**Floodlight mast, 30 m, with work platform**

**Who needs it**
- Owners of freight yards and sports grounds, who want wide areas lit from few masts.
- Their fitters aim and change lamps at height, without a crane or lift truck.

**What it is**
- A free-standing mast with a fixed work platform at the head, reached by a fixed ladder.
- 60 masts a year.

**Light**
- At least 350,000 lm at the light sources, with lamp centres 30 to 33 m above the foundation.
- At most 4 kW; at least three groups that can be switched off separately.
- Each lamp aimed by hand: 25° to each side, and 20° to 70° below the horizon.
- One fitter changes a lamp from the platform without opening it.

**Size and mass**
- Head at most 4.5 m wide.
- At most 4.6 t complete; nothing over 12 m long leaves the works.

**Loads**
- Gust pressure of 1 kPa from any side.
- 2,000 N anywhere on the platform's fixed floor; 1,500 N on anything else a fitter stands on.
- Harness anchor: 6,000 N.

**People**
- The fixed ladder starts about 2 m up; fitters bring a portable one.
- A resting place at least every 7 m of climb.
- At least 600 mm clear behind the rungs, all the way.
- Guard 1,100 mm high round the platform (EN ISO 14122-3).
- Switchgear reachable from the ground and locked against the public.

**Site**
- Outdoors, all year. Electrical enclosures IP54.
- Foundation: twenty M36 anchor rods on an 820 mm circle.
- Supply: buried five-core cable, 18 mm thick, 230/400 V, fused at 25 A.
- Lightning path of at least 50 mm² of steel to earth.

---

**What the wind asks of the shaft**

The gust governs. Shaft, ladder and cage show about 22 m², the head about 6 m². At 1 kPa that is 22 kN at mid-height and 6 kN at about 31.2 m, so the foot sees 22 × 15 + 6 × 31.2 = 517 kN m.

A parallel pipe is the simple answer. At 508 mm it needs about 16 mm of wall to keep the foot near 170 MPa, and 30 m of that weighs about 5.8 t. The limit for the whole mast is 4.6 t, so the shaft tapers with the moment: 700 mm across flats at the foot, 388 at the top, with twenty facets folded from S355 plate.

The wall steps too: 8, 5 and 4 mm. At the foot the section modulus is π × 692² × 8 / 4 = 3.0 million mm³, which gives 172 MPa. Just above the laps the other two sections see about 255 and 95 kN m, or 190 and 130 MPa. The shells then weigh about 2.5 t. Keeping 8 mm to the top would add nearly 0.9 t. I estimate the complete mast at about 4.3 t, so that would break the limit.

**Three lengths that must meet on site**

The 12 m limit makes three sections. Bolted flanges would give an exact height. A pair at the lower joint, 700 outside, 580 inside and 2 × 30 thick, weighs about 57 kg, against about 76 kg of overlap in a slip joint. Weight doesn't decide it. Flanges must leave the welding flat and square, while a slip joint only needs both sections to share one taper. I choose slip joints, with laps of 1,050 and 900 mm. If a joint seats 150 mm high, it still has 1.5 local widths of lap. Jacks pull it home between welded lugs, and a band round each outer mouth keeps it from splitting.

The price is a height that varies, and the ladder has to absorb it. Its stiles therefore carry rows of bolt holes 31 mm apart, reaching 281 mm up and down from the middle, so the fitter can even out the steps.

Our brake folds up to 8 m. Each section is therefore two courses of two half shells, butt-welded over a backing ring.

At the foot, twenty gussets stand on the twenty facets, with an anchor rod between each pair. The worst rod sees 4 × 517,000 / (20 × 0.82) = 126 kN, or 154 MPa in M36. The flange is 40 mm thick.

**A door in the most loaded metre**

The switchgear could stand in a separate pillar, but that needs its own foundation and lock. I put it in the shaft, behind a door centred 1,035 mm up. The opening, 420 × 980, removes about a fifth of the ring. A welded frame of 15 mm plate, 170 deep, replaces that steel and also forms the cabinet. Its inside corners have a radius of 160 to ease the stress, and two stiffeners of 100 × 15, 1,800 long, lead load past them.

**Getting a person up**

A ladder inside would be sheltered, but the shaft is only 380 mm wide inside at the top. The ladder goes outside, in a cage, as fourteen modules at 2 m pitch. Each hangs on two bent crossbars that pass behind the climber's toes. Rungs are tube 25 × 2.5: 1,500 × 460 / 4 over 906 mm³ gives 190 MPa, so they are S355. They sit in holes in the stiles, so no weld alone carries a climber.

Every third module has a resting floor with a trapdoor. A climber pushes it up until a sprung catch snaps over its edge. From above, a boot on the catch lets it fall shut. Each trapdoor must get a damper that slows this fall, to spare the hands of a climber below. That need is missed so far: the damper's force, and a place for it clear of the climber, are to be worked out. On the way down he hauls it up by a rope, and a boot pushes it the last few degrees into its catch.

**The head**

A module of 26,000 lm draws 54 V × 3.5 A = 189 W. The light target needs fourteen; sixteen fill a regular grid, at 3,200 W with drivers. Two rows of eight at 920 mm pitch would be nearly 7 m wide, so it is four rows of four. The lamp frame leans 15° forward, which sets each row 168 mm further out than the one below and helps a beam aimed downward to clear the lower lamps.

The deck is 3,800 × 1,350; 150 mm less would leave only about 480 behind the rungs at its hatch. Two S355 box beams, 80 × 40 × 4, cross the crown plate. A fitter at the end of one gives 2,000 × 1,640 mm, or 196 MPa before dead load. At a rear corner he also twists the rear beam by 2,000 × 960 mm, or 88 MPa of shear, which makes 248 MPa together. Joists, rim channels and an open mesh floor fill in between. A leaning tube, 108 × 5, carries the lamp frame, the harness eye and the lightning rod. For the top row the fitter stands on the lowest lamp bar; 1,500 N in the middle of its 1,852 mm half gives at most 170 MPa, with the bar's 15° lean counted in.

The lamp frame alone is no guard: its second bar lies only about 920 mm above the floor, and 610 above the first. So two angle rails run between the frame's sides, each 195 mm above a lamp bar and propped on it in the middle. At 300 N a metre a half sees 556 × 1,852 / 4 over 1,550 mm³, or 166 MPa. Up to the next bar they leave 375 mm, through which a lamp, 340 high, comes out. A toe board 100 mm high stands 90 mm back from the edge, over which the lowest lamps swing. The fitter tips these flat, 141 mm thick, and lifts them over it through a gap of 195.

**Sixteen lamps, 960 a year**

The lamp body is gravity die cast in A356 with its fins in one piece. That volume pays for a permanent mould but hardly for a pressure die. The body hangs in a folded steel yoke. Friction under bolts holds pan and tilt, so nothing needs gearing. The yoke has hooked slots: the fitter unplugs the lead, slackens two bolts, lifts the lamp out toward himself and unhooks its safety wire.

**Making, buying, putting together**

At 60 masts a year almost everything is laser-cut plate, folded sheet or sawn section, welded and then hot-dip galvanised. Closed tubes get vents for the zinc, and threads are plugged. I buy the LED modules, drivers, glass, connectors, glands, breakers, contactor, time switch, surge protectors, lock, hinges and fasteners.

On site the shaft is joined lying down and the ladder bolted on. The head is assembled and wired on the ground, lowered onto two off-centre guide pins that let it seat one way only, and held by ten M16 bolts. The riser cable is hauled up and hung on a hook through a handhole. The switch board follows, ready wired.

**Checking against the brief**

- Light: 16 × 26,000 = 416,000 lm, met. Lamp centres at 30.1 to 32.0 m as drawn, but if both slip joints seat 150 mm low, the lowest row hangs at 29.8 m. Missed there: the top section must be 200 mm longer, and its ladder must follow. Power 3.2 kW, met. Groups of 6, 5 and 5, met.
- Aiming: the upper three rows pan 60° each way and tilt from 11° below the horizon to past vertical, met. In the lowest row the deck edge is in the way: I estimate that it reaches 70° down only up to about 16° of pan. On the leaning pan axis that points the beam about 25° aside, with no margin, so this row is to be tested.
- Lamp change without opening: met. The lowest row's way out over the toe board is to be tried on the first mast.
- Width 3.88 m, met. Longest section 10.95 m, met. Mass about 4.3 t by estimate, to which a thicker hatch shell, the longer top section and the dampers will add: open until the first mast is weighed.
- Gust: 190 MPa at most in the plain shaft, met there. The head's whole 6 kN, taken by the spine alone, gives 6,000 × 1,180 / 39,800 = 178 MPa at its foot, in S355, met too. At the hatch frame's corners I estimate a peak near 370 MPa, slightly over yield. Missed there: the shell round the hatch must be thicker. By how much, and how thicker plate meets the butt ring, is to be worked out, within the 0.3 t left under the mass limit, from which the longer top section and the dampers also draw, and that spot is to be tested. I also expect the top to move about 1.1 m. A windier site or a sway limit needs a heavier shaft.
- Platform load, standing loads and harness anchor: the sums above hold for beams, rungs and step bar. The harness pull, taken level 1,430 mm above the spine's foot, gives 6,000 × 1,430 / 39,800 = 216 MPa there, in S355. The welded joints, the mesh floors and trapdoors, the spine where arms enter its wall, and the deck's rear corners, where a load also twists the beams, are to be load-tested.
- Ladder start 2.04 m, give or take 0.28 where modules are shifted to suit the joints, met. Rests: 6.1 m to the first, or 6.4 at most when so shifted, then 6 m each, met.
- Clear depth: about 675 mm in the cage, 640 at an open resting floor and 630 at the deck hatch, met.
- Guard: 1,100 mm on three sides and about 1,140 at the front, met. The gaps are 420 mm above the knee rail, 445 below it and at most 375 at the front, where the standard allows 500, met. The side and back toe boards hang 15 mm above the floor, where it allows 12. Missed there: they must come down by 5 mm. A knee rail 150 mm lower would leave 570 under the handrail, and its catch would lie too low for the trapdoor's edge. The fitter must still work clipped on, with tethered tools.
- Switchgear: door with key lock and padlock staple, met. With the main breaker open, the feed terminals, fuses and surge protector stay live behind a clear cover.
- IP54: to be tested.
- Outdoors, all year: the steelwork is galvanised and the lamp bodies are painted. How hot a lamp's module and driver run in summer isn't shown; that is to be worked out, and measured on a lamp, before release.
- Anchor circle: twenty 39 mm holes on 820 mm, met. Feed: a clamp for 18 mm, and 6 × 0.9 = 5.4 A on the fullest phase, against 25 A, met.
- Lightning: 201 mm² in the tip below its sharpened end, then 84 mm² at the smallest, the M12 earth bolt. Met.

**A weak hatch corner and falling trapdoors**

The model that follows still has the thin hatch shell, the undamped trapdoors, the side and back toe boards 5 mm too high and the top section 200 mm too short. All four hold up its release.

design.py (build123d, millimetres) builds the pieces and their assembly, and ends with product, the parts list, where each made piece names the folder of its shop programs. Its other words: bodies: what moves as one, the first standing still; joins: how the copies of a body hold; joints: a tree, each at 0 in the pose drawn; stops: copies that meet at the end of a range; springs: their two ends; cables: drawn only; order: each copy with the way it comes from, and how far; show: about six seconds of the product at work; stands: false if it is held, hung or bolted down; mounted: what a wall, door or bench holds; carries: the load of its use; yearly: how many are made in a year; spec: the ratings, loads, sizes and flows of such a product; tools: tool points with their payload; harnesses: wires and cables with their ends, holds and runs, cut to length. Part 1 of 5:

FILE: design.py
"""Floodlight mast, 30 m, with caged ladder, fixed platform and sixteen floodlights. The lamps face +x, the ladder stands at -x."""

from collections import defaultdict
from math import acos, asin, atan, atan2, ceil, cos, degrees, hypot, pi, radians, sin, sqrt, tan

from build123d import *


# ---------------------------------------------------------------- sizes: shaft
HEIGHT = 30000  # underside of the deck
FACETS = 20
FACET = 360 / FACETS
FOOT_WIDTH, TAPER = 700, 0.011  # across flats
SLOPE = degrees(atan(TAPER / 2))
WALLS = (8, 5, 4)
FOLD_R = 100
SEAM = FACET  # a course's two seams lie one facet from the jack lugs
STAGGER = -2 * SEAM  # at each butt they change sides, so that no two welds cross
BASE_D, BASE_T = 920, 40
BASE_BORE, ANCHOR_CIRCLE, ANCHOR_HOLE = 620, 820, 39  # for twenty M36 anchor rods
BASE_GUSSET = (100, 200, 12)  # reach, height, thickness
TOP_D, TOP_T = 560, 20
TOP_BORE, TOP_CIRCLE, TOP_BOLTS = 300, 480, 10
TOP_GUSSET = (75, 160, 8)
SNIPE = 15  # clears the ring weld and drains the zinc
PIN_D, PIN_L, PIN_HOLE = 20, 65, 22  # guide pins
PIN_SPOTS = [(40, side * 168) for side in (-1, 1)]  # off centre, so that the crown seats one way only
PIN_SEAT, PIN_NOSE, PIN_LEAD = 16, 10, 20
SPIGOT_PLAY = 0.2  # of turned pieces that are welded in
MOUTHS = (BASE_T, 9900, 19800)  # lower end of each section
LAPS = (1050, 900)  # 1.5 widths, even where a joint seats 150 high
TIPS = (MOUTHS[1] + LAPS[0], MOUTHS[2] + LAPS[1], HEIGHT - 2 * TOP_T)
BUTTS = (7900, 15260, 24890)  # a section is two courses, since the brake is 8 m long
SLIP_GRIP = 0.02  # a side, once the jacks have pulled a joint home
RING_W, RING_T, RING_BELOW = 50, 8, 60  # stiffening rings
RING_PLAY, HATCH_PLAY = 0.1, 0.2  # rings, bands and openings are ground to the folded shells at fit-up, for a root gap of 1
DRAIN_D, DRAINS = 20, 4  # let the zinc run past a ring
JACK_LUG, JACK_HOLE = (70, 200, 15), 30
JACK_BELOW, JACK_ABOVE = 340, 660  # from the mouth
BAND_H, BAND_T, BAND_Z = 50, 10, 35  # round each outer mouth; its middle above the mouth
BAND_TURN = 90  # its halves bridge the shell's seams
BOND_ANGLE, BOND_HOLE, BOND_SCREW_L = 2 * FACET, 14, 25  # bonding screws in the band
EARTH_LUG, EARTH_Z, EARTH_ANGLE = (70, 50, 8), 320, 7 * FACET
HOOK_D, HOOK_L, HOOK_R, HOOK_TIP, HOOK_Z = 12, 170, 24, 30, 29820
HOOK_PAD = (25, 8, 100)  # spreads the riser's weight over the thin wall
GRIP_L, GRIP_DROP, GRIP_EYE, GRIP_WIRE, GRIP_X, GRIP_Y = 200, 150, 14, 4, 40, -24
HANDHOLE_Z, COLLAR_D, COLLAR_T, COLLAR_L, COLLAR_OUT = 29705, 139.7, 4, 50, 25  # gives a hand on the ladder the riser's grip
HANDHOLE_SCREWS = 4
LANYARD_D, LANYARD_DROP, LANYARD_EAR, LANYARD_HOLE = 2, 120, 20, 6  # a wire ties each cover aloft to its rim
HOLE_M3, HOLE_M4, HOLE_M5, HOLE_M8, HOLE_M10, HOLE_M12, HOLE_M16 = 3.4, 4.5, 5.5, 9, 11, 14, 18  # clearance holes
CLOSE_M4, CLOSE_M8 = 4.3, 8.4  # ISO 273, fine
SHEET_R, PLATE_R = 10, 15  # corners that hands meet
EDGE_BREAK = 0.5  # ground at 45 degrees on the cut edges that hands meet, where a piece is too large to tumble
THREADS = {3: (0.5, 2.5), 4: (0.7, 3.3), 5: (0.8, 4.2), 8: (1.25, 6.8), 10: (1.5, 8.5), 12: (1.75, 10.2)}  # ISO 261: pitch, tap drill
GLAND_PITCH = 1.5  # EN 60423
VENT_D, VENT_END = 12, 30  # galvanising vents in closed tubes

# ---------------------------------------------------------------- sizes: hatch and input board
HATCH_Z, HATCH_FRONT = 1035, 386
HATCH_W, HATCH_H = 420, 980
HATCH_DEPTH, HATCH_T, HATCH_R = 170, 15, 160  # wide corners ease the stress in the shell
STIFFENER, STIFFENER_NOSE, STIFFENER_ANGLE = (100, 1800, 15), 450, 3 * FACET  # depth, length, thickness; inside, to each side of the hatch
DOOR_W, DOOR_H, DOOR_T, DOOR_R = 460, 1000, 3, 20
FOAM_T = 7  # the lids' gaskets: soft closed-cell foam, 25 kPa when squeezed by a third
DOOR_SEAL_W, DOOR_SEAL_T, DOOR_GAP = 6, 8, 5.8  # the same foam, narrow, so that the latch shuts it with 200 N
DOOR_X = HATCH_FRONT + DOOR_GAP
DOOR_RIB, DOOR_RIB_Y = (30, 5, 912), 100  # keep the door flat; they end 4 from the frame, so the shut door cannot be lifted off
DOOR_HINGE_Z = 275  # above and below the middle, on the straight of the frame
EAR_OUT, EAR_W, EAR_T, PADLOCK_HOLE = 30, 40, 6, 12
HINGE_D, HINGE_L, HINGE_PIN, HINGE_LIFT = 16, 80, 9, 29
LOCK_D, LOCK_FLAT, LOCK_L, LOCK_PLUG, LOCK_HEAD = 22, 20, 18, 16, (28, 5)
LOCK_CAM, LOCK_GRIP, LOCK_Y = (35, 19, 4), 18.2, 153
SHOE_L, SHOE_T = 16, 1.5  # the acetal cap on the cam
LOCK_NUT, LOCK_SQUARE, LOCK_PLAY = (27, 5), (8, 10), 0.5
KEEPER_W, KEEPER_T, KEEPER_FLAT = 20, 4, (-20, 10)
RAMP_L, RAMP_ANGLE = 25, 10  # the cam rides up it and draws the door onto its gasket
STRIP_W, STRIP_T, STRIP_Y, PANEL_BOLT_X = 40, 8, 330, 145
PANEL_W, PANEL_H, PANEL_T = 330, 760, 5
COVER_W, COVER_H, COVER_T, COVER_SLOT = 320, 620, 2, 46
STANDOFF_L, STANDOFF_FLATS, STANDOFF_STUD, STANDOFF_TAP, STANDOFF_GRID = 55, 8, 8, 10, (290, 580)
DIN_W, DIN_H, DIN_TROUGH, DIN_T = 35, 7.5, 27, 1  # EN 60715 top-hat rail
DIN_L, DIN_SCREWS, DIN_FOOT, DIN_SLOT, DIN_SLOT_PITCH = 275, 250, 5.5, (15, 5.3), 25
RAIL_YS, ROW_X, RISER_ROW_X = (-170, 20, 210), -111, 42
POLE, MODULE, MODULE_NOSE = 17.8, (85, 44), (45, 68)  # modular devices: height and depth of body and nose
TERMINAL_W, BAR_WAYS, STOP_W, TERMINAL, TERMINAL_NOSE = 10.2, 3, 8, (48, 31.5), (33, 42)
FUSE_POLE, FUSE_BODY = 26.5, (107, 44)  # holder for links of 14 x 51, IEC 60269-2
FEED_WAYS = 2  # a feed terminal has a clamp for the main breaker and one for the protector
FEED_ROW, RISER_ROW = [*4 * ["Feed terminal"], "Earth bar"], ["Neutral bar", *3 * ["Rail terminal"]]
MAIN_ROW = ["Main breaker", "Protector fuse", "Surge protector"]
SWITCH_ROW = ["Contactor", "Control breaker", "Time switch", *3 * ["Group breaker"]]
MOUTH_W, MOUTH_DEPTH, SCREW_WELL = 9, 8, 5
TAP_Z = 9.5  # the main breaker's outlets have a second chamber, so far before the rail
DUCT_H, DUCT_T, DUCT_SLOT, DUCT_SILL, DUCT_SCREW_END = 40, 1.5, 10, 8, 20  # slotted wiring duct, EN 50085-2-3
DUCT_BEAD, DUCT_LID_T = (0.5, 2), 1  # the lid snaps over a bead on each wall
TOP_DUCT, MIDDLE_DUCT, SIDE_DUCT = (180, 40), (275, 40), (180, 25)  # length, width
TOP_DUCT_Y, MIDDLE_DUCT_Y = 298, 125
CLIP_Y, CLIP_W, CLIP_T, CLIP_SCREW = -365, 12, 2, 18
FEED_D, RISER_D, LEAD_D, BOND_D = 18, 14, 7, 4.8
FEED_X, RISER_X = ROW_X + (2 * FEED_WAYS + 0.5) * TERMINAL_W, RISER_ROW_X + 1.5 * TERMINAL_W
STUD_L, STUD_FLANGE = 16, 1
STUD_YS, STUD_Z, DOOR_STUD_X = (-95, 100), 110, -145  # earth studs
WELD_STUD_FLANGE, WELD_STUD_HOLE, EARTH_STUD_FLANGE = 6.5, 7, 12  # ISO 13918
BOND_CLIP_X = 55  # the door's earth wire: from a stud to its clamp
SHEATH_END = 70  # past the clamp, so that it ends under the touch cover
LUG_PALM, LUG_END, BARREL_FLOOR = (13, 2), 23.5, 1.5  # cable lugs M8
LUG_BARREL, BOND_BARREL = (7.5, 11, 5.5), (5.6, 11, 3.6)  # across, long, bore; for 16 and 6 mm2

# ---------------------------------------------------------------- sizes: ladder
LADDER_START, LADDER_PITCH, LADDER_MODULES, REST_EVERY = 2040, 2000, 14, 3
MODULE_ZS = [LADDER_START + k * LADDER_PITCH for k in range(LADDER_MODULES)]
RESTS = MODULE_ZS[REST_EVERY - 1 :: REST_EVERY]
LADDER_GAP = 100  # lets a slip joint settle by a tenth of its lap
LADDER_LEAN = degrees(atan(TAPER / 2 * cos(radians(FACET))))
STILE, STILE_T, STILE_L = 50, 4, LADDER_PITCH - LADDER_GAP  # angle; the sides of the trays are the same
RUNG_D, RUNG_T, RUNG_L, RUNG_PITCH, RUNGS = 25, 2.5, 460, 250, 8  # tube, open at both ends; its length between the stiles
RUNG_ZS = [STILE_L / 2 + (k - (RUNGS - 1) / 2) * RUNG_PITCH for k in range(RUNGS)]
RUNG_HOLE = 25.25  # the rungs, of drawn tube, lie in the stiles, so that no weld alone bears a climber
LADDER_W = RUNG_L + 2 * STILE
SETTINGS, SETTING_PITCH = 9, RUNG_PITCH / 8  # steps to each side of a bolt: they take up two slip joints that both seat 150 high or low
SETTING_HOLE, SETTING_GAUGE = 13.5, 30  # ISO 273, medium; from the heel
CROSSBAR_ZS = [rung - 2 * SETTING_PITCH for rung in RUNG_ZS[2 :: RUNGS // 2]]
SETTING_ZS = sorted({bar + k * SETTING_PITCH for bar in CROSSBAR_ZS for k in range(-SETTINGS, SETTINGS + 1)} - set(RUNG_ZS))
CROSSBAR_W, CROSSBAR_T, CROSSBAR_R = 50, 8, 24  # flat bar, bent round the climber's toes; its arms spring to the ladder's width
CROSSBAR_BACK, CROSSBAR_SPLAY, CROSSBAR_END, TOE_ROOM = 270, 45, 19, 160  # its end past the bolt; from the rung's front to its back
LUG_H, LUG_T, LUG_L = 100, 8, 26  # a slice of flat bar, on edge
LADDER_OFF = TOE_ROOM - RUNG_D / 2 + CROSSBAR_T + LUG_L * cos(radians(FACET))  # rungs to the lugs' feet
FLAT_W, FLAT_T = 40, 4  # hoops and cage bars
HOOP_END = 272  # where a hoop meets the stile
CAGE_R, CAGE_REACH, CAGE_ZS = 332, 665, (25, 640, 1255, 1870)
REST_R, TRAY_L, TRAY_W, REST_ZS = 382, 765, 640, (655, 1050, 1445, 1840)
TRAY_OPENING = TRAY_W - 2 * STILE
TRAY_SILL, TRAY_HINGE = 100, 75  # the back angle's wide leg; the hinge line on it, from the back
TRAY_H, TOE_T, TOE_R = 200, 2, 3
STAY_W, STAY_T, STAY_L, STAY_ANGLE, STAY_TOP = 25, 6, 1130, 27, (-12, 1025)
STAY_ENDS, STAY_R = (80, 240), 30  # straight on the stile and on the tray, and set outward between them
MESH_T, DIAMOND, MESH_PITCH, MESH_RIM = 5, (90, 36), (112, 46), 25
TRAP_L, TRAP_W, TRAP_EDGE = 640, 580, 4  # from the hinge line; shut, it ends 63 from the rungs
TONGUE_L = 85  # its end is as narrow as the ladder, to pass the lowest hoop
TRAP_HINGE, TRAP_AXIS = 26, 20  # the hinge line: from the back of the deck, and above the frame
TRAP_HINGE_Y, TRAP_NOTCH, HAND_SLOT = 170, 6, (110, 30)
PULL_D, PULL_HOLE, PULL_SPOT, PULL_ANGLE = 12, 14, (515, 245), 40  # a rope lifts a rest trapdoor from above; on the top hoop, from the back
HINGE_LUG_W, HINGE_LUG_T = 26, 4
STRAP_L, STRAP_T, STRAP_HOLE = 60, 8, 11  # the play lets a shut trapdoor lie on its frame
RIB_H, RIB_T, RIB_XS, RIB_PLAY = 40, 6, (270, 540), 10
DECK_RIB_H, DECK_RIB_T, DECK_RIB_Y = 25, 8, 115  # lengthwise and tapered, so that no harness catches on them
CATCH_T, CATCH_HOLE, CATCH_LIFT = 8, 10.5, 16  # snaps over an open trapdoor's edge; a boot or hand pushes it back
CATCH_TOE, CATCH_HEEL, CATCH_BOSS = (17, 22), (-26, -21), 13  # where it lands on its lug, at rest and lifted, from its pivot
CATCH_THROAT, CATCH_ARM, CATCH_BARB, CATCH_NOSE = 55, 12, (46, 41), (72, 58)  # from its pivot
CATCH_GAUGE, SHELF_AHEAD, SHELF_W, SHELF_T, SHELF_R, CHEEK_W = 20, 28, 60, 5, 5, 24  # the lug: its shelf below and before the pivot, and its cheek
SPRING_X, SPRING_D, SPRING_WIRE, SPRING_COILS, SPRING_FREE, SPRING_L = -44, 20, 1.4, 7, 44, 30  # 10 N as fitted, 7 N at the nose
TANG_ROOT, TANG_TIP, TANG_L, TANG_SLOT = 12, 6, 36, (15, 10, -41)  # guides the spring, and runs through a slot (length, width, place) in the shelf

# ---------------------------------------------------------------- sizes: platform
DECK_L, DECK_BACK, DECK_FRONT = 3800, -1060, 290
BEAM_H, BEAM_W, BEAM_T = 80, 40, 4  # rim channels, box beams and joists
BEAM_X, JOIST_Y, BAY, HEADER_X = 100, 380, 750, -330
BEARER_H, BEARER_T, BEARER_XS = 50, 5, (-870, -720, -570, -420, -270)
FLOOR_GAP, FLOOR_SNIPE = 5, 40  # from the middle of a joist; corners cut back from the posts
FLOOR_L = DECK_FRONT - DECK_BACK - BEAM_W
SOCKET_HOLE = 44  # over the flange bolts
POST, POST_T, GUARD, GUARD_T = 50, 5, 40, 4  # angles of posts and rails
EYE, EYE_HOLE, EYE_Z, EYE_S = (85, 60, 10), 26, 170, 2100  # the crown is slung from two posts and the spine
HARNESS_EYE, HARNESS_HOLE, HARNESS_S = (65, 60, 12), 30, 1400  # on the spine's back; the fitter clips on before he works at the front
KNEE_Z, HAND_Z = 725, 1185  # tops of the rails
RAIL_GAUGE, RAIL_OVER = 23, 60  # the bolt at the lamp frame: below the rail's top, and from its end
TRAP_LEAN_OVER = 5  # the open trapdoor's edge, past the knee rail
TOE_Z, TOE_H = 100, 140
FRONT_TOE_X, FRONT_TOE_H = 200, 100  # back from the edge, over which the lowest lamps swing
GRAB_D, GRAB_T, GRAB_W, GRAB_R, GRAB_FOOT = 33.7, 2.6, 510, 100, 10  # carries the line of the stiles up to the handrail's height
GRAB_X = HEADER_X + (BEAM_W + GRAB_D) / 2

# ---------------------------------------------------------------- sizes: lamp frame and lightning rod
LEAN, FRAME_X = 15, 282  # the frame's plane meets the deck's underside at FRAME_X
ROWS, ROW_FIRST, ROW_PITCH = 4, 365, 650  # up the slope
ROW_SS = [ROW_FIRST + k * ROW_PITCH for k in range(ROWS)]
COLUMNS, COLUMN_PITCH = 4, 920
LAMP_YS = [(k - (COLUMNS - 1) / 2) * COLUMN_PITCH for k in range(COLUMNS)]
BAR, BAR_T = 40, 3
FRONT_RAIL_DROP, FRONT_STRUT_T = 395, 8  # from the middle of the bar above to a front rail's top: a lamp comes out between them
FRONT_RAIL_SS = [s - FRONT_RAIL_DROP for s in ROW_SS[1:3]]
PACKER, RAIL_HOLE = (13.5, 24, 8), 16  # the frame goes in between the side rails with room, which is packed to suit; its bolts float
BAR_L = DECK_L - 2 * (BAR + PACKER[2])
SPINE_D, SPINE_T, SPINE_BEHIND, SPINE_TOP = 108, 5, 290, 2400
FOOT_PLATE, FOOT_BOLTS, CABLE_HOLE = (150, 250), (90, 190), 80
ARM_D, ARM_T, STUB_D, STUB_T, BRANCH_IN, BRANCH_PLAY = 38, 4, 60, 3, 40, 0.4
SLEEVE_D, SLEEVE_T, SLEEVE_HOLE = 20, 3, 20.25  # keeps a rail bolt from crushing the frame's side
ARM_VENT = 20  # lets the zinc through from arm to bar
PLATE_W, PLATE_T, PLATE_BACK, PLATE_NOSE, PAN_X = 110, 6, 55, 30, 140  # lamp plate
PLATE_NOSE_W, PAN_LOCK_R, PAN_LOCK_ANGLE = 80, 30, 115  # a screw in an arc slot locks and limits the pan
ROD_FLANGE_D, ROD_FLANGE_T, ROD_CIRCLE = 190, 10, 156
ROD_GUSSET = (55, 90, 5)
ROD_D, ROD_T, ROD_STEP, TIP_D, ROD_TOP = 34, 3, 3690, 16, 4600  # heights above the deck's underside
PLUG_IN, PLUG_OUT, PLUG_BORE = 40, 20, 16.25
POINT_L, POINT_D = 32, 2
STOPPER = (11.5, 14.5, 12)  # small end, large end, length: keeps the rain out of the rod's vent, and so out of the shaft
BOX_W, BOX_H, BOX_DEPTH, BOX_T, BOX_R = 300, 330, 110, 2, 5  # crown box
BOX_X, BOX_S, BOX_Y, BOX_BACK_T, LID_T = -350, 940, 84, 5, 3  # at waist height, clear of the wrench on the flange bolts
BOX_RIM, BOX_RIM_T, LID_GAUGE = 20, 5, 12  # the rim turns outward, so that no screw enters the sealed room
BOX_RAIL_Y, WELD_BUSH, WELD_BUSH_THREAD = -5, 12, 9
BUSH_D, BUSH_BORE, BUSH_FLANGE_D, BUSH_OUT, BUSH_HOLE = 53, 50, 56, 3, 57  # lines the riser's stub
ENTRY, ENTRY_T, ENTRY_STUDS, ENTRY_SEAL_D = (112, 72), 5, 90, 68  # plate over that bush, which carries the riser's gland
LOWER_STUB_S, RISER_STUB_S = 825, 1060  # both carry the box; the riser enters above the terminals, clear of the leads
RISER_GLAND, LEAD_GLAND = (25, 29, 27), (16, 18, 21)  # thread, flats, height
BOX_FLOOR_T, GLAND_GRID, DRAIN_X = 5, (30, 40), -126  # the leads enter from below, in two rows; the breather drains the floor's low end
SPACER, SPACER_HOLE = (7, 10, 5), 9.6  # bore, outside, length: held in a gasket's hole, it bears the screw and sets the squeeze
SEAL_WASHER_T, SEAL_WASHER_GAP = 2, 1.6  # free and squeezed
TIERS = {"PE": (92, 16), "N": (68, 29), "L": (44, 42)}  # height and depth of each tier of a lamp's terminal
TIER_PITCH, TIER_MOUTH, TIER_DROP = 8.2, 6, 8  # its width; a mouth, and how far that lies under its tier's front
BOX_ROW_X, SLIM_POLE = -75, 12.3  # where the row starts; a pole of the crown's protector
BOX_STUDS = [(120, -125), (36, 135)]  # earth studs of the protector and of the terminals

# ---------------------------------------------------------------- sizes: floodlight (x along its pivot, z along its beam)
AIM = 50  # below the horizon
LAMP_W, LAMP_H, LAMP_R = 430, 340, 16
RIM_Z, FACE_Z, BACK_Z = 44, 58, -35
TUB_BACK, TUB_FRONT, TUB_R = (376, 226), (392, 297), 14
TUB_WALL, TUB_FLOOR, DRAFT = 4.5, 5, 2
FLOOR_Z = BACK_Z + TUB_FLOOR
PAD_Z, SEAT_Z = FLOOR_Z + 7, FLOOR_Z + 5  # pads of LED module and earth tag; seat that takes the driver's heat
PAD_W, PAD_R, CAST_R, CAST_STOCK = 14, 6, 2, 1.5
PORT_CORE = 8  # the ports are cored, to locate and hold the casting on the mill
FINS, FIN_PITCH, FIN_H, FIN_L, FIN_ROOT = 17, 21, 40, 200, 6
BOSS_R, BOSS_X = 16, 217
GLASS_W, GLASS_H, GLASS_T = 402, 312, 4
SEAL_W, SEAL_T, SEAL_GAP, SEAL_LIP, GLASS_PLAY = 4, 3, 2.4, 1.3, 1.5  # 30 Shore A: 340 N on each bezel screw
LEDGE_Z = FACE_Z - GLASS_T - 2 * SEAL_GAP
GLASS_SEAT = (GLASS_W + 2 * GLASS_PLAY, GLASS_H + 2 * GLASS_PLAY, TUB_R + GLASS_PLAY)
BEZEL_T, WINDOW = 5, (340, 256)
BEZEL_SCREWS = [(i * x, j * y) for x, y in ((100, 163.5), (208.5, 90)) for i, j in ((1, 1), (-1, 1), (-1, -1), (1, -1))]
REFLECTOR_MOUTH, REFLECTOR_BASE, REFLECTOR_H, REFLECTOR_T = (356, 268), 90, 69, 0.5
REFLECTOR_R, PETAL_GAP = 1, 1.5
LED, LED_D, LED_SCREW_X = (68, 56, 3), 40, 28
DRIVER, DRIVER_X, DRIVER_SCREW_Y, DRIVER_EAR_T = (63, 170, 35.5), 7 * FIN_PITCH, 93, 2
INLET_D, INLET_FLATS, INLET_H, GLAND_THREAD = 16, 19, 5, 8  # the mains inlet screws into a gland's port
COUPLING_D, COUPLING_L, COUPLING_PITCH, COUPLING_CORE = 12, 9, 1, 8.4  # IEC 61076-2-111, M12, coded S
SOCKET_D, SOCKET_RING, SOCKET_L, SOCKET_GRIP = 20, 14, 50, 15  # on the lead
INLET_X, INLET_Y, PORT_R, PORT_ROOM = -3.5 * FIN_PITCH, 88, 13, 50  # the breather lies opposite
BREATHER_D, BREATHER_FLATS, BREATHER_H = 12, 17, 7
SAFETY_D, SAFETY_HOLE, SAFETY_FIN, SAFETY_YOKE, SAFETY_SAG = 3, 8.5, -60, 70, 90  # a wire from the last fin to the yoke; its holes, from the tilt axis
TAG_X, TAG_PALM, TAG_BARREL, TAG_END = 0, (8, 1.6), (4.2, 7, 2.3), 14  # earth tag M4
PUSH_IN_D, PUSH_IN_PITCH, MAINS_Y = 1.8, 7.5, 68  # push-in clamps of driver and LED holder; where the driver has its mains pair
WIRE_RIB, WIRE_RIB_X, WIRE_RIB_GAP = (14, 5, 6.5), 40, 6.2  # long, thick, high: a pair pinches the sleeve of the mains wires
TAP_DEPTH = {3: 6, 4: 7.5, 10: 22.5}  # blind threads
YOKE_W, YOKE_T, YOKE_R, YOKE_DROP, PAN_HOLE = 50, 5, 10, 170, 17
YOKE_LIFT, YOKE_LIP_R = 16, 3  # a lamp hangs in hooked slots by its slackened bolts, and lifts out toward the deck
YOKE_SPLAY = 0.5  # degrees that each arm stands open until its bolt draws it onto the boss
YOKE_GLAND = 140  # from the tilt axis: a gland in one arm holds the lead between its loops for pan and for tilt
TILT_RANGE, PAN_RANGE = (-39, 144), (-60, 60)  # until the housing meets its plate, and the lock screw the end of its slot
LOW_TILT_RANGE, LOW_PAN_RANGE, FAR_TILT = (-39, 40), (-32, 32), -20  # the lowest row hangs before the deck's edge

# ---------------------------------------------------------------- sizes: wiring
LAMP_AMPS, LED_AMPS, COIL_AMPS = 0.9, 3.5, 0.05
PHASES, GROUPS = ("L1", "L2", "L3"), (6, 5, 5)  # lamps on each
CORES = {"L1": "brown", "L2": "black", "L3": "grey", "N": "blue", "PE": "green-yellow"}  # IEC 60445
EARTH_MM2, MAIN_MM2, RISER_MM2, LEAD_MM2, CONTROL_MM2, LED_MM2 = 16, 6, 4, 1.5, 1.5, 0.75
WIRE_BENDS = {EARTH_MM2: 21, MAIN_MM2: 14, RISER_MM2: 12, CONTROL_MM2: 8.5, LED_MM2: 8}  # radius on which a wire is dressed
RISER_BEND = 80  # the same for the riser, from spine to stub
BEND_RATIO = 3.2  # the same for a rope, in diameters
RIGID = {"ferrule": 5, "spring": 2}  # of a wire, at its clamp
WIRE_RUN, WIRE_LANE, WIRE_LAYER = 26, 5, 8  # straight from a clamp; between wires that lie side by side, and that cross
LOW_LANE_Y, EARTH_LANE_Z = -112, 48  # on the board: from the side duct to the riser's terminals; from the earth bar to the frame
BUNDLE_YS = (50, -40)  # between them the wires in the side duct are tied together
FEED_TAIL, FEED_BOW = 780, (120, 140)  # the feed's length above the foundation; where it clears the sill, behind and below its clamp
RISER_GUARD = 250  # a spiral guard on the riser's drip loop ends so far above the clamp
EARTH_BOW, LEAD_EARTH = 35, 150  # an earth core bows out, to be the last that a pull tears loose; its length on a lamp's lead
BOND_LOOP, BOND_SAG = 280, 120  # the door's earth wire between its clamps
RISER_WAYS = {"L1": 6, "L2": 8, "L3": 12, "N": 10, "PE": 16}  # where the riser feeds the terminal strip, clear of its gland
TAP_WAYS = {"N": 14, "L3": 13, "L2": 11, "L1": 5, "PE": 14}  # where the crown's protector and the box tap it
RISER_IN, LEAD_IN = 30, 24  # the cores part so far past a gland, behind the end of their sheath
CORE_TURN_Z, CORE_Z = 88, 70  # in the crown box the riser's cores turn, and pass before the other wires
LOOM_D, LANE_ANGLES = 17, (90, 11, 28, 45)  # the four leads of a row; where they lie on the spine, from its front
LOOM_COLUMNS = (3, 0, 1, 2)  # which four glands each row takes, so that no drip loops cross
GATHER_S, DRIP_SS = 680, (None, 560, 580, 600)  # up the slope: where a loom gathers under its glands, and the foot of its drip loop
TIE_W, TIE_T, TIE_HEAD = 7.9, 0.5, (4, 12, 10)
SPINE_TIE_SS = ((480,), (690, 865), (1190, 1515), (1840, 2165))  # on the last stretch to each row
ARM_TIE_X, BAR_TIE_YS = -125, (220, 385, 640, 900, 1230, 1560)
BAR_MEET_Y = 100  # the leads lie against their bar from here on
LAST_TIES = (4, 0, 3, 6)  # the lead of each column leaves its bar after so many ties
PAN_LOOP, PAN_SAGS = 740, ((-30, 350, -195), (-50, 400, -205), (-50, 380, -150), (-50, 380, -150))  # free length; its foot in each column, from the pan bolt
TILT_LOOP, TILT_SAG = 510, (50, -30, -140)  # the same from yoke to socket, in the lamp's frame
KEY_ANGLE = 55  # of the coupling's pins about its axis, from the lamp's pivot
LED_DIPS = (30, 17)  # so far from driver and holder the LED's wires reach the floor, clear of the reflector
FORK_X, MAINS_SLEEVE_D = -50, 7  # in a lamp: where the earth wire leaves the others; their glass-fibre sleeve

# ---------------------------------------------------------------- sizes: fasteners
HEX = {8: (13, 5.3), 12: (18, 7.5), 16: (24, 10)}  # ISO 4017: across flats, head
TILT_BOLT, TILT_HEAD = (10, 25), (15, 9.2, 22.3, 1.5)  # DIN 6921; its head: across flats, height, flange, its edge
FLANGE_NUT = {5: (8, 5, 11.8, 1), 8: (13, 8, 17.9, 1.2), 12: (18, 12, 26, 1.8)}  # DIN 6923: the same
CARRIAGE_BOLT, CARRIAGE_HEAD, CARRIAGE_NECK, SQUARE_HOLE = (8, 20), (20, 4.5), 5, 9  # DIN 603
NYLON_NUT_H, NYLON_COLLAR = 14.8, (22.6, 19.6)  # ISO 7040 M16: the hexagon; its collar across, and top
THIN_NUT_H = 6  # ISO 4035 M12
SHOULDER, SHOULDER_HEAD, SHOULDER_THREAD, SHOULDER_KEY = (10, 10), (16, 7), (8, 13), (5, 4.2)  # ISO 7379: across, long
WASHER = (17, 30, 3)  # ISO 7089 M16: bore, outside, thickness
PAN_HEAD = {3: (5.6, 2.4), 4: (8, 3.1), 5: (9.5, 3.7)}  # ISO 7045: across, high
HEX_BOLTS = {"Bolt M12": (12, 30), "Rod bolt": (12, 35), "Rail bolt": (12, 70), "Bonding screw": (12, BOND_SCREW_L), "Flange bolt": (16, 75), "Pan bolt": (16, 35), "Plate bolt": (8, 16)}
PAN_SCREWS = {"LED screw": (3, 8), "Driver screw": (4, 8), "Screw M4": (4, 8), "Bezel screw": (4, 12), "Screw M5": (5, 8), "Lid screw": (5, 14)}

X, Y, Z = Vector(1, 0, 0), Vector(0, 1, 0), Vector(0, 0, 1)
UP, DOWN = (Align.CENTER, Align.CENTER, Align.MIN), (Align.CENTER, Align.CENTER, Align.MAX)
RIGHT = (Align.MIN, Align.CENTER)


# ---------------------------------------------------------------- sizes that follow from the others
def apothem(section, z):
    """From the shaft's axis to the outside of a facet."""
    return (FOOT_WIDTH - TAPER * z) / 2 + sum(wall - SLIP_GRIP for wall in WALLS[1 : section + 1])


def course(section, upper):
    """Heights of a course's ends."""
    return (BUTTS[section], TIPS[section]) if upper else (MOUTHS[section], BUTTS[section])


def course_turn(section, upper):
    """How far a course is turned about the shaft's axis."""
    return STAGGER * ((section + upper) % 2)


def row_width(*pieces):
    return sum(RAIL_DEVICES[piece][0] * RAIL_DEVICES[piece][1] for piece in pieces)


def bar_seat(radius):
    """From a hoop's centre to the inner face of a cage bar."""
    return sqrt((radius - FLAT_T) ** 2 - (FLAT_W / 2) ** 2) - FLAT_T


def frame_x(z, behind=0):
    """Where the lamp frame's plane, or one behind it, lies at a height above the deck's underside."""
    return FRAME_X + z * tan(radians(LEAN)) - behind / cos(radians(LEAN))


def frame_s(z, behind=0):
    """The same place, measured up the slope."""
    return z / cos(radians(LEAN)) - behind * tan(radians(LEAN))


FOOT_X = frame_x(TOP_T, SPINE_BEHIND)
SPINE_S = frame_s(TOP_T, SPINE_BEHIND)
HANDHOLE_ANGLE = -course_turn(2, True)  # in its half shell; it faces the ladder
HANDHOLE_SPOTS = [X.rotate(Axis.Z, (k + 0.5) * 360 / HANDHOLE_SCREWS) * (COLLAR_D / 2 + LID_GAUGE) for k in range(HANDHOLE_SCREWS)]
HANDHOLE_EDGE, BOX_EDGE = COLLAR_D / 2 + BOX_RIM, BOX_W / 2 + BOX_RIM
DECK_TRAP_L, DECK_TRAP_W = HEADER_X - FLOOR_GAP - DECK_BACK - TRAP_HINGE, 2 * (JOIST_Y - FLOOR_GAP)
REST_RIB_L, DECK_RIB_L = TRAY_OPENING - 2 * RIB_PLAY, HEADER_X - DECK_BACK - 1.5 * BEAM_W - 2 * RIB_PLAY
KNEE_RISE = KNEE_Z - BEAM_H - TRAP_AXIS  # the deck's trapdoor leans on the knee rail, so far above its hinges
DECK_SWING = round(90 + degrees(atan2(TRAP_HINGE, KNEE_RISE) + asin((TRAP_AXIS - MESH_T) / hypot(TRAP_HINGE, KNEE_RISE))), 2)
CATCH_EDGE = DECK_TRAP_L - KNEE_RISE - SHELF_T - CATCH_GAUGE  # an open trapdoor's edge, above the catch's pivot
SHELF_L = TRAY_HINGE + TRAP_AXIS - MESH_T  # from the cage bar to the upright trapdoor
RISER_SPOT = (SPINE_BEHIND + BOX_X, RISER_STUB_S - BOX_S)
BUSH_L, BUSH_FLANGE = BOX_Y - BRANCH_IN + BUSH_OUT, (BUSH_FLANGE_D, BOX_BACK_T + SEAL_WASHER_GAP)
GLAND_SPOTS = [spot.position for spot in GridLocations(*GLAND_GRID, ROWS * COLUMNS // 2, 2)]
LID_SCREWS = [(x * (BOX_W / 2 + LID_GAUGE), y * (BOX_H / 2 + LID_GAUGE * (not x))) for x in (-1, 0, 1) for y in (-1, 0, 1) if x or y]
RAIL_SCREWS = [(x * DIN_SCREWS / 2, y) for y in RAIL_YS for x in (-1, 1)]
CLIP_SCREWS = [(x + CLIP_SCREW, CLIP_Y) for x in (FEED_X, RISER_X)]
SIDE_DUCT_X = ROW_X + MIDDLE_DUCT[0] - SIDE_DUCT[1] / 2
DUCTS = {  # where each starts on the mounting plate, and its length
    "Top duct": (Pos(ROW_X, TOP_DUCT_Y), TOP_DUCT[0]),
    "Middle duct": (Pos(ROW_X, MIDDLE_DUCT_Y), MIDDLE_DUCT[0]),
    "Side duct": (Location((SIDE_DUCT_X, MIDDLE_DUCT_Y - MIDDLE_DUCT[1] / 2 - 2 * DUCT_LID_T), -90), SIDE_DUCT[0]),
}
DUCT_SCREWS = [(start * Pos(x, 0)).position for start, length in DUCTS.values() for x in (DUCT_SCREW_END, length - DUCT_SCREW_END)]
RAIL_DEVICES = {  # mouths a side, their pitch, body, nose
    **dict.fromkeys(("Main breaker", "Surge protector", "Contactor"), (4, POLE, MODULE, MODULE_NOSE)),
    **dict.fromkeys(("Group breaker", "Control breaker"), (1, POLE, MODULE, MODULE_NOSE)),
    **dict.fromkeys(("Earth bar", "Neutral bar"), (BAR_WAYS, TERMINAL_W, TERMINAL, TERMINAL_NOSE)),
    "Time switch": (2, POLE, MODULE, MODULE_NOSE),
    "Protector fuse": (3, FUSE_POLE, FUSE_BODY, MODULE_NOSE),
    "Feed terminal": (FEED_WAYS, TERMINAL_W, TERMINAL, TERMINAL_NOSE),
    "Rail terminal": (1, TERMINAL_W, TERMINAL, TERMINAL_NOSE),
    "Crown protector": (4, SLIM_POLE, MODULE, MODULE_NOSE),
    "Terminal strip": (ROWS * COLUMNS, TIER_PITCH, TIERS["PE"], TIERS["L"]),
}
SPINE_L = frame_s(SPINE_TOP, SPINE_BEHIND) - SPINE_S
SIDE_START = ROW_FIRST - 0.75 * BAR
SLEEVE_SS = [frame_s(top - RAIL_GAUGE) for top in (KNEE_Z, HAND_Z)]
ROD_TUBE_L = ROD_STEP - PLUG_OUT - SPINE_TOP - 2 * ROD_FLANGE_T
ROD_VENT_Z = ROD_TUBE_L - PLUG_IN - VENT_D
TIP_L = ROD_TOP - ROD_STEP + PLUG_OUT + PLUG_IN
PAN_LOCK = X.rotate(Axis.Z, PAN_LOCK_ANGLE) * PAN_LOCK_R
LED_PAD = (LED[0] + 6, LED[1] + 6)
PORTS = {INLET_D: (INLET_X, INLET_Y), BREATHER_D: (-INLET_X, -INLET_Y)}
LAST_FIN = (FINS - 1) / 2 * FIN_PITCH
LED_SCREWS = [(side * LED_SCREW_X, 0) for side in (-1, 1)]
DRIVER_SCREWS = [(DRIVER_X, side * DRIVER_SCREW_Y) for side in (-1, 1)]
TAG_SCREW = (TAG_X, INLET_Y)
DRIVER_SEAT = (DRIVER[0] - 9, 2 * DRIVER_SCREW_Y + PAD_W)


# ---------------------------------------------------------------- sections and features
def drill(d, points, way, depth):
    with Locations(*[Plane(point, z_dir=way) for point in points]):
        Cylinder(d / 2, depth, align=UP, mode=Mode.SUBTRACT)


def blind_thread(d, points, way):
    """Drilled two pitches deeper than it is tapped."""
    pitch, core = THREADS[d]
    drill(d, points, way, TAP_DEPTH[d])
    drill(core, points, way, TAP_DEPTH[d] + 2 * pitch)


def level_face(piece, z):
    return piece.faces().filter_by(Plane.XY).filter_by_position(Axis.Z, z - 1, z + 1)[0]


def turned(*outline):
    """Revolves (radius, z) corners about z."""
    with BuildPart() as piece:
        with BuildSketch(Plane.XZ):
            Polygon(*outline, align=None)
        revolve(axis=Axis.Z)
    return piece.part


def angle_section(leg, wall, short_leg=None):
    other = short_leg or leg
    with BuildSketch() as section:
        Polygon((0, 0), (leg, 0), (leg, wall), (wall, wall), (wall, other), (0, other), align=None)
    return section.sketch


def box_section(width, height, wall, inside_r):
    with BuildSketch() as section:
        RectangleRounded(width, height, inside_r + wall)
        RectangleRounded(width - 2 * wall, height - 2 * wall, inside_r, mode=Mode.SUBTRACT)
    return section.sketch


def u_section(depth, width, wall, inside_r):
    """A bent U, open at x = 0, with its back at x = depth."""
    with BuildSketch() as section:
        add(box_section(2 * depth, width, wall, inside_r))
        Rectangle(depth, width, align=RIGHT, mode=Mode.INTERSECT)
    return section.sketch


def meshed(face, x, length, width):
    """The face with the staggered diamonds that fit in a field whose middle is at x."""
    across, along = int((length - DIAMOND[0]) / MESH_PITCH[0]), int((width - DIAMOND[1]) / MESH_PITCH[1])
    spots = [Pos(x + i * MESH_PITCH[0] / 2, j * MESH_PITCH[1] / 2) for i in range(-across, across + 1) for j in range(-along, along + 1) if (i + j) % 2 == 0]
    diamond = Wire.make_polygon([(DIAMOND[0] / 2, 0), (0, DIAMOND[1] / 2), (-DIAMOND[0] / 2, 0), (0, -DIAMOND[1] / 2)])
    return Face(face.outer_wire(), [*face.inner_wires(), *[spot * diamond for spot in spots]])


def flat_bar(width, thickness, length):
    with BuildPart() as bar:
        Box(width, thickness, length, align=UP)
    return bar.part


def round_bar(d, length, wall=None):
    with BuildPart() as bar:
        Cylinder(d / 2, length, align=UP)
        if wall:
            Hole(d / 2 - wall)
    return bar.part


def angle_bar(leg, wall, length, short_leg=None):
    with BuildPart() as bar:
        extrude(angle_section(leg, wall, short_leg), length)
    return bar.part


def bent_flat(corners, radius, width, thickness):
    """Flat bar, bent the easy way; the corners of its centre line lie in the xy plane, and the first run goes along x."""
    with BuildPart() as bar:
        with BuildLine() as path:
            FilletPolyline(*corners, radius=radius)
        with BuildSketch(Plane(corners[0], x_dir=Y, z_dir=X)):
            Rectangle(thickness, width)
        sweep(path=path.line)
    return bar.part


def gusset(reach, height, thickness, slope, snipe):
    """Stands on y = 0; its back leans with the wall by slope."""
    with BuildPart() as rib:
        with BuildSketch():
            Polygon((snipe, 0), (reach, 0), (reach, snipe), (slope * height + thickness, height), (slope * height, height), (slope * snipe, snipe), align=None)
        extrude(amount=thickness)
    return rib.part


# ---------------------------------------------------------------- pieces: shaft
def half_polygon(outside, wall):
    with BuildSketch() as section:
        RegularPolygon(outside, FACETS, major_radius=False, rotation=FACET / 2)
        fillet(section.vertices(), FOLD_R + wall)
        RegularPolygon(outside - wall, FACETS, major_radius=False, rotation=FACET / 2, mode=Mode.SUBTRACT)
        fillet(section.face().inner_wires()[0].vertices(), FOLD_R)
        Rectangle(FOOT_WIDTH, 2 * FOOT_WIDTH, rotation=SEAM, align=RIGHT, mode=Mode.INTERSECT)
    return section.face()


def half_tube(section, low, high, wall, proud=0):
    """Between two heights of a section, with its outside so much proud of the shaft's."""
    with BuildPart() as tube:
        loft([Pos(0, 0, z - low) * half_polygon(apothem(section, z) + proud, wall) for z in (low, high)], ruled=True)
    return tube.part


def bonding_axis(section, low, angle):
    """A bonding screw's line from the inside of the shell outward, in a piece that starts at the height low."""
    z = MOUTHS[section] + BAND_Z
    outward = X.rotate(Axis.Y, -SLOPE)
    return Axis(Vector(apothem(section, z), 0, z - low) - outward * WALLS[section], outward).located(Rot(0, 0, angle))


def half_shell(section, upper):
    low, high = course(section, upper)
    with BuildPart() as shell:
        add(half_tube(section, low, high, WALLS[section]))
        if section and not upper:
            with Locations(bonding_axis(section, low, BOND_ANGLE - course_turn(section, upper)).location):
                Hole(BOND_HOLE / 2, BOND_SCREW_L)
    return shell.part


def make_hatch_shell():
    with BuildPart() as shell:
        add(half_shell(0, False))
        with BuildSketch(Plane.YZ):
            with Locations((0, HATCH_Z - BASE_T)):
                RectangleRounded(HATCH_W + HATCH_PLAY, HATCH_H + HATCH_PLAY, HATCH_R + HATCH_T)
        extrude(amount=FOOT_WIDTH, mode=Mode.SUBTRACT)
    return shell.part


def make_hatch_stiffener():
    """Leads the wind's load past the corners of the hatch; its ends taper, so that they take it up gradually."""
    depth, length, thickness = STIFFENER
    half = [(0, length / 2), (thickness, length / 2), (depth, length / 2 - STIFFENER_NOSE)]
    with BuildPart() as stiffener:
        with BuildSketch():
            Polygon(*[(x, -y) for x, y in half], *reversed(half), align=None)
        extrude(amount=thickness)
    return stiffener.part


def make_foot_shell():
    return half_shell(0, False)


def make_bottom_tip_shell():
    return half_shell(0, True)


def make_middle_mouth_shell():
    return half_shell(1, False)


def make_middle_tip_shell():
    return half_shell(1, True)


def make_top_mouth_shell():
    return half_shell(2, False)


def make_top_tip_shell():
    return half_shell(2, True)


def make_handhole_shell():
    with BuildPart() as shell:
        add(half_shell(2, True))
        drill(COLLAR_D + HATCH_PLAY, [(0, 0, HANDHOLE_Z - BUTTS[2])], X.rotate(Axis.Z, HANDHOLE_ANGLE), FOOT_WIDTH)
    return shell.part


def make_handhole_collar():
    return round_bar(COLLAR_D, COLLAR_L, COLLAR_T)


def lanyard_ear(edge):
    """Stands out from a cover's or rim's side, at x = edge."""
    with BuildSketch() as ear:
        with Locations((edge, 0)):
            Rectangle(LANYARD_EAR, LANYARD_EAR)
        with Locations((edge + LANYARD_EAR / 2, 0)):
            Circle(LANYARD_EAR / 2)
            Circle(LANYARD_HOLE / 2, mode=Mode.SUBTRACT)
    return ear.sketch

def handhole_face(thickness, hole, opening, ear=True):
    with BuildPart() as face:
        with BuildSketch():
            Circle(HANDHOLE_EDGE)
            if ear:
                add(lanyard_ear(HANDHOLE_EDGE))
        extrude(amount=thickness)
        if opening:
            Hole(COLLAR_D / 2 - COLLAR_T)
        with Locations(*HANDHOLE_SPOTS):
            Hole(hole / 2)
    return face.part


def make_handhole_rim():
    return handhole_face(BOX_RIM_T, 5, opening=True)  # M5


def make_handhole_gasket():
    return handhole_face(FOAM_T, SPACER_HOLE, opening=True, ear=False)


def make_handhole_cover():
    return handhole_face(LID_T, HOLE_M5, opening=False)


def band_ends(section):
    return [MOUTHS[section] + BAND_Z + side * BAND_H / 2 for side in (-1, 1)]


def mouth_band(section):
    """Half of the band that keeps the wind from splitting a slip joint's mouth."""
    low, high = band_ends(section)
    with BuildPart() as band:
        add(half_tube(section, low, high, BAND_T, BAND_T + RING_PLAY))
        with Locations(bonding_axis(section, low, BOND_ANGLE - BAND_TURN).location):
            Hole(12 / 2, BOND_SCREW_L)  # M12
    return band.part


def make_middle_mouth_band():
    return mouth_band(1)


def make_top_mouth_band():
    return mouth_band(2)


def ring_z(section, at_tip):
    """A ring's underside. Tip rings keep a slip joint in shape; butt rings back the weld's root."""
    butt, tip = course(section, True)
    return tip - RING_BELOW if at_tip else butt - RING_T / 2


def stiffening_ring(section, at_tip):
    outside = apothem(section, ring_z(section, at_tip) + RING_T) - WALLS[section] - RING_PLAY
    with BuildPart() as ring:
        with BuildSketch() as outline:
            RegularPolygon(outside, FACETS, major_radius=False, rotation=FACET / 2)
            fillet(outline.vertices(), FOLD_R + RING_W)  # stands clear of the folds
        extrude(amount=RING_T)
        Hole(round(outside - RING_W))
        with PolarLocations(round(outside - DRAIN_D), DRAINS):
            Hole(DRAIN_D / 2)
    return ring.part


def make_bottom_butt_ring():
    return stiffening_ring(0, False)


def make_bottom_tip_ring():
    return stiffening_ring(0, True)


def make_middle_butt_ring():
    return stiffening_ring(1, False)


def make_middle_tip_ring():
    return stiffening_ring(1, True)


def make_top_butt_ring():
    return stiffening_ring(2, False)


def make_base_flange():
    with BuildPart() as flange:
        Cylinder(BASE_D / 2, BASE_T, align=UP)
        Hole(BASE_BORE / 2)
        chamfer(flange.edges().filter_by(GeomType.CIRCLE), EDGE_BREAK)
        with PolarLocations(ANCHOR_CIRCLE / 2, FACETS, FACET / 2):
            Hole(ANCHOR_HOLE / 2)
    return flange.part


def make_base_gusset():
    return gusset(*BASE_GUSSET, -TAPER / 2, SNIPE)


def make_top_flange():
    with BuildPart() as flange:
        Cylinder(TOP_D / 2, TOP_T, align=UP)
        Hole(TOP_BORE / 2)
        with PolarLocations(TOP_CIRCLE / 2, TOP_BOLTS, FACET):
            Hole(HOLE_M16 / 2)
        with Locations(*PIN_SPOTS):
            Hole(PIN_SEAT / 2)
    return flange.part


def make_top_gusset():
    return gusset(*TOP_GUSSET, TAPER / 2, SNIPE)


def make_guide_pin():
    spigot = (PIN_SEAT - SPIGOT_PLAY) / 2
    return turned((0, 0), (spigot - 1, 0), (spigot, 1), (spigot, TOP_T), (PIN_D / 2, TOP_T), (PIN_D / 2, PIN_L - PIN_LEAD), (PIN_NOSE / 2, PIN_L), (0, PIN_L))


def make_jack_lug():
    reach, height, thickness = JACK_LUG
    with BuildPart() as lug:
        with BuildSketch() as outline:
            Polygon((0, -height / 2), (reach, -reach / 2), (reach, reach / 2), (0, height / 2), align=None)
            fillet(outline.vertices().group_by(Axis.X)[-1], thickness)
            with Locations((reach / 2, 0)):
                Circle(JACK_HOLE / 2, mode=Mode.SUBTRACT)
        extrude(amount=thickness)
    return lug.part


def holed_lug(reach, height, thickness, hole):
    with BuildPart() as lug:
        with BuildSketch() as outline:
            Rectangle(reach, height, align=RIGHT)
            fillet(outline.vertices().group_by(Axis.X)[-1], thickness)
            with Locations((reach - height / 2, 0)):
                Circle(hole / 2, mode=Mode.SUBTRACT)
        extrude(amount=thickness)
    return lug.part


def make_earth_lug():
    return holed_lug(*EARTH_LUG, HOLE_M12)


def make_ladder_lug():
    """Stands on a facet, at z = 0; its far end is bevelled to the crossbar's back."""
    with BuildPart() as lug:
        Box(LUG_T, LUG_H, LUG_L + LUG_T, align=UP)
        split(bisect_by=Plane((0, 0, LUG_L), z_dir=-Z.rotate(Axis.Y, -FACET)))
    return lug.part


def make_hook_pad():
    return flat_bar(*HOOK_PAD)


def make_cable_hook():
    with BuildPart() as hook:
        with BuildLine(Plane.XZ) as path:
            FilletPolyline((0, 0), (-HOOK_L - HOOK_R, 0), (-HOOK_L - HOOK_R, HOOK_R + HOOK_TIP), radius=HOOK_R)
        with BuildSketch(Plane.YZ):
            Circle(HOOK_D / 2)
        sweep(path=path.line)
    return hook.part


def make_cable_grip():
    """A wire stocking round the riser, on two strands; the origin is where its eye lies on the hook."""
    eye_z, inside, outside = GRIP_WIRE / 2 - GRIP_EYE, RISER_D / 2, RISER_D / 2 + GRIP_WIRE / 2
    neck = eye_z - GRIP_EYE
    with BuildPart() as grip:
        with Locations((0, 0, -GRIP_DROP)):
            Cylinder(outside, GRIP_L, align=DOWN)
            Cylinder(inside, GRIP_L, align=DOWN, mode=Mode.SUBTRACT)
        with BuildSketch(Plane.XZ):
            Polygon((inside, -GRIP_DROP), (outside, -GRIP_DROP), (outside, neck - outside), (0, neck), (0, neck - GRIP_WIRE), (inside, neck - GRIP_WIRE - inside), align=None)
            mirror(about=Plane.YZ)
        extrude(amount=GRIP_WIRE / 4, both=True)
        with Locations(Plane.YZ.shift_origin((0, 0, eye_z))):
            Torus(GRIP_EYE, GRIP_WIRE / 2)
    return grip.part


# ---------------------------------------------------------------- pieces: hatch and input board
def make_hatch_frame_half():
    with BuildPart() as half:
        extrude(u_section(HATCH_W / 2, HATCH_H, HATCH_T, HATCH_R), HATCH_DEPTH)
    return half.part


def make_mounting_strip():
    with BuildPart() as strip:
        Box(HATCH_W - HATCH_T, STRIP_W, STRIP_T, align=UP)
        with GridLocations(2 * PANEL_BOLT_X, 0, 2, 1):
            Hole(8 / 2)  # M8
    return strip.part


def make_lock_keeper():
    """The cam bears on its underside, at z = 0, and comes in from +y, which is downward as fitted."""
    start, knee = [Vector(y, 0) for y in KEEPER_FLAT]
    tip, rise = knee + X.rotate(Axis.Z, RAMP_ANGLE) * RAMP_L, Y.rotate(Axis.Z, RAMP_ANGLE) * KEEPER_T
    throat = knee + Vector(-tan(radians(RAMP_ANGLE / 2)), 1) * KEEPER_T
    with BuildPart() as keeper:
        with BuildSketch(Plane.YZ) as section:
            Polygon(start, knee, tip, tip + rise, throat, start + Y * KEEPER_T, align=None)
            for corner, radius in ((knee, 2 * KEEPER_T), (throat, KEEPER_T)):
                fillet(section.vertices().sort_by_distance(corner)[0], radius)
        extrude(amount=KEEPER_W / 2, both=True)
    return keeper.part


def padlock_ear(root):
    """From x = root out past the door's free edge."""
    with BuildSketch() as ear:
        with Locations((root, 0)):
            Rectangle(DOOR_W / 2 + EAR_OUT - root, EAR_W, align=RIGHT)
        fillet(ear.vertices().group_by(Axis.X)[-1], PADLOCK_HOLE)
        with Locations(((DOOR_W + EAR_OUT) / 2, 0)):
            Circle(PADLOCK_HOLE / 2, mode=Mode.SUBTRACT)
    return ear.sketch


def make_padlock_staple():
    with BuildPart() as staple:
        extrude(Pos(-HATCH_W / 2, 0) * padlock_ear(HATCH_W / 2), EAR_T)
    return staple.part


def make_hatch_door():
    with BuildPart() as door:
        with BuildSketch():
            RectangleRounded(DOOR_W, DOOR_H, DOOR_R)
            add(padlock_ear(HATCH_W / 2))
        extrude(amount=DOOR_T)
        chamfer([edge for z in (0, DOOR_T) for edge in level_face(door, z).outer_wire().edges()], EDGE_BREAK)
        with BuildSketch():  # the lock's hole with two flats
            with Locations((LOCK_Y, 0)):
                Circle((LOCK_D + LOCK_PLAY) / 2)
                Rectangle(2 * LOCK_D, LOCK_FLAT + LOCK_PLAY, mode=Mode.INTERSECT)
        extrude(amount=DOOR_T, mode=Mode.SUBTRACT)
    return door.part


def make_door_rib():
    return flat_bar(*DOOR_RIB)


def make_door_gasket():
    margin = (HATCH_T - DOOR_SEAL_W) / 2
    with BuildPart() as gasket:
        extrude(box_section(HATCH_W - 2 * margin, HATCH_H - 2 * margin, DOOR_SEAL_W, HATCH_R + margin), DOOR_SEAL_T)
    return gasket.part


def make_hinge_pin_half():
    with BuildPart() as half:
        Cylinder(HINGE_D / 2, HINGE_L / 2, align=DOWN)
        fillet(half.edges().sort_by(Axis.Z)[0], HINGE_D / 3)
        Cylinder(HINGE_PIN / 2, HINGE_LIFT, align=UP)
        chamfer(half.edges().sort_by(Axis.Z)[-1], 1)
    return half.part


def make_hinge_socket_half():
    with BuildPart() as half:
        Cylinder(HINGE_D / 2, HINGE_L / 2, align=UP)
        fillet(half.edges().sort_by(Axis.Z)[-1], HINGE_D / 3)
        Cylinder(HINGE_PIN / 2 + 0.1, HINGE_LIFT + 2, align=UP, mode=Mode.SUBTRACT)
    return half.part


def make_lock_barrel():
    with BuildPart() as barrel:
        Cylinder(LOCK_D / 2, LOCK_L, align=DOWN)
        Box(LOCK_D, LOCK_FLAT, 2 * LOCK_L, mode=Mode.INTERSECT)
        Cylinder(LOCK_HEAD[0] / 2, LOCK_HEAD[1], align=UP)
        chamfer(barrel.edges().group_by(Axis.Z)[-1], 1)
        Hole(LOCK_PLUG / 2 + 0.05)
    return barrel.part


def make_lock_plug():
    (reach, width, thickness), (square, depth) = LOCK_CAM, LOCK_SQUARE
    with BuildPart() as plug:
        with Locations((0, 0, LOCK_HEAD[1] - depth)):
            Cylinder(LOCK_PLUG / 2, LOCK_HEAD[1] - depth + LOCK_GRIP, align=DOWN)
            Box(square, square, depth, align=UP)  # for the key
        with BuildSketch(Plane.XY.offset(-LOCK_GRIP)):
            Circle(width / 2)
            Rectangle(reach, width, align=RIGHT)
        extrude(amount=-thickness)
    return plug.part
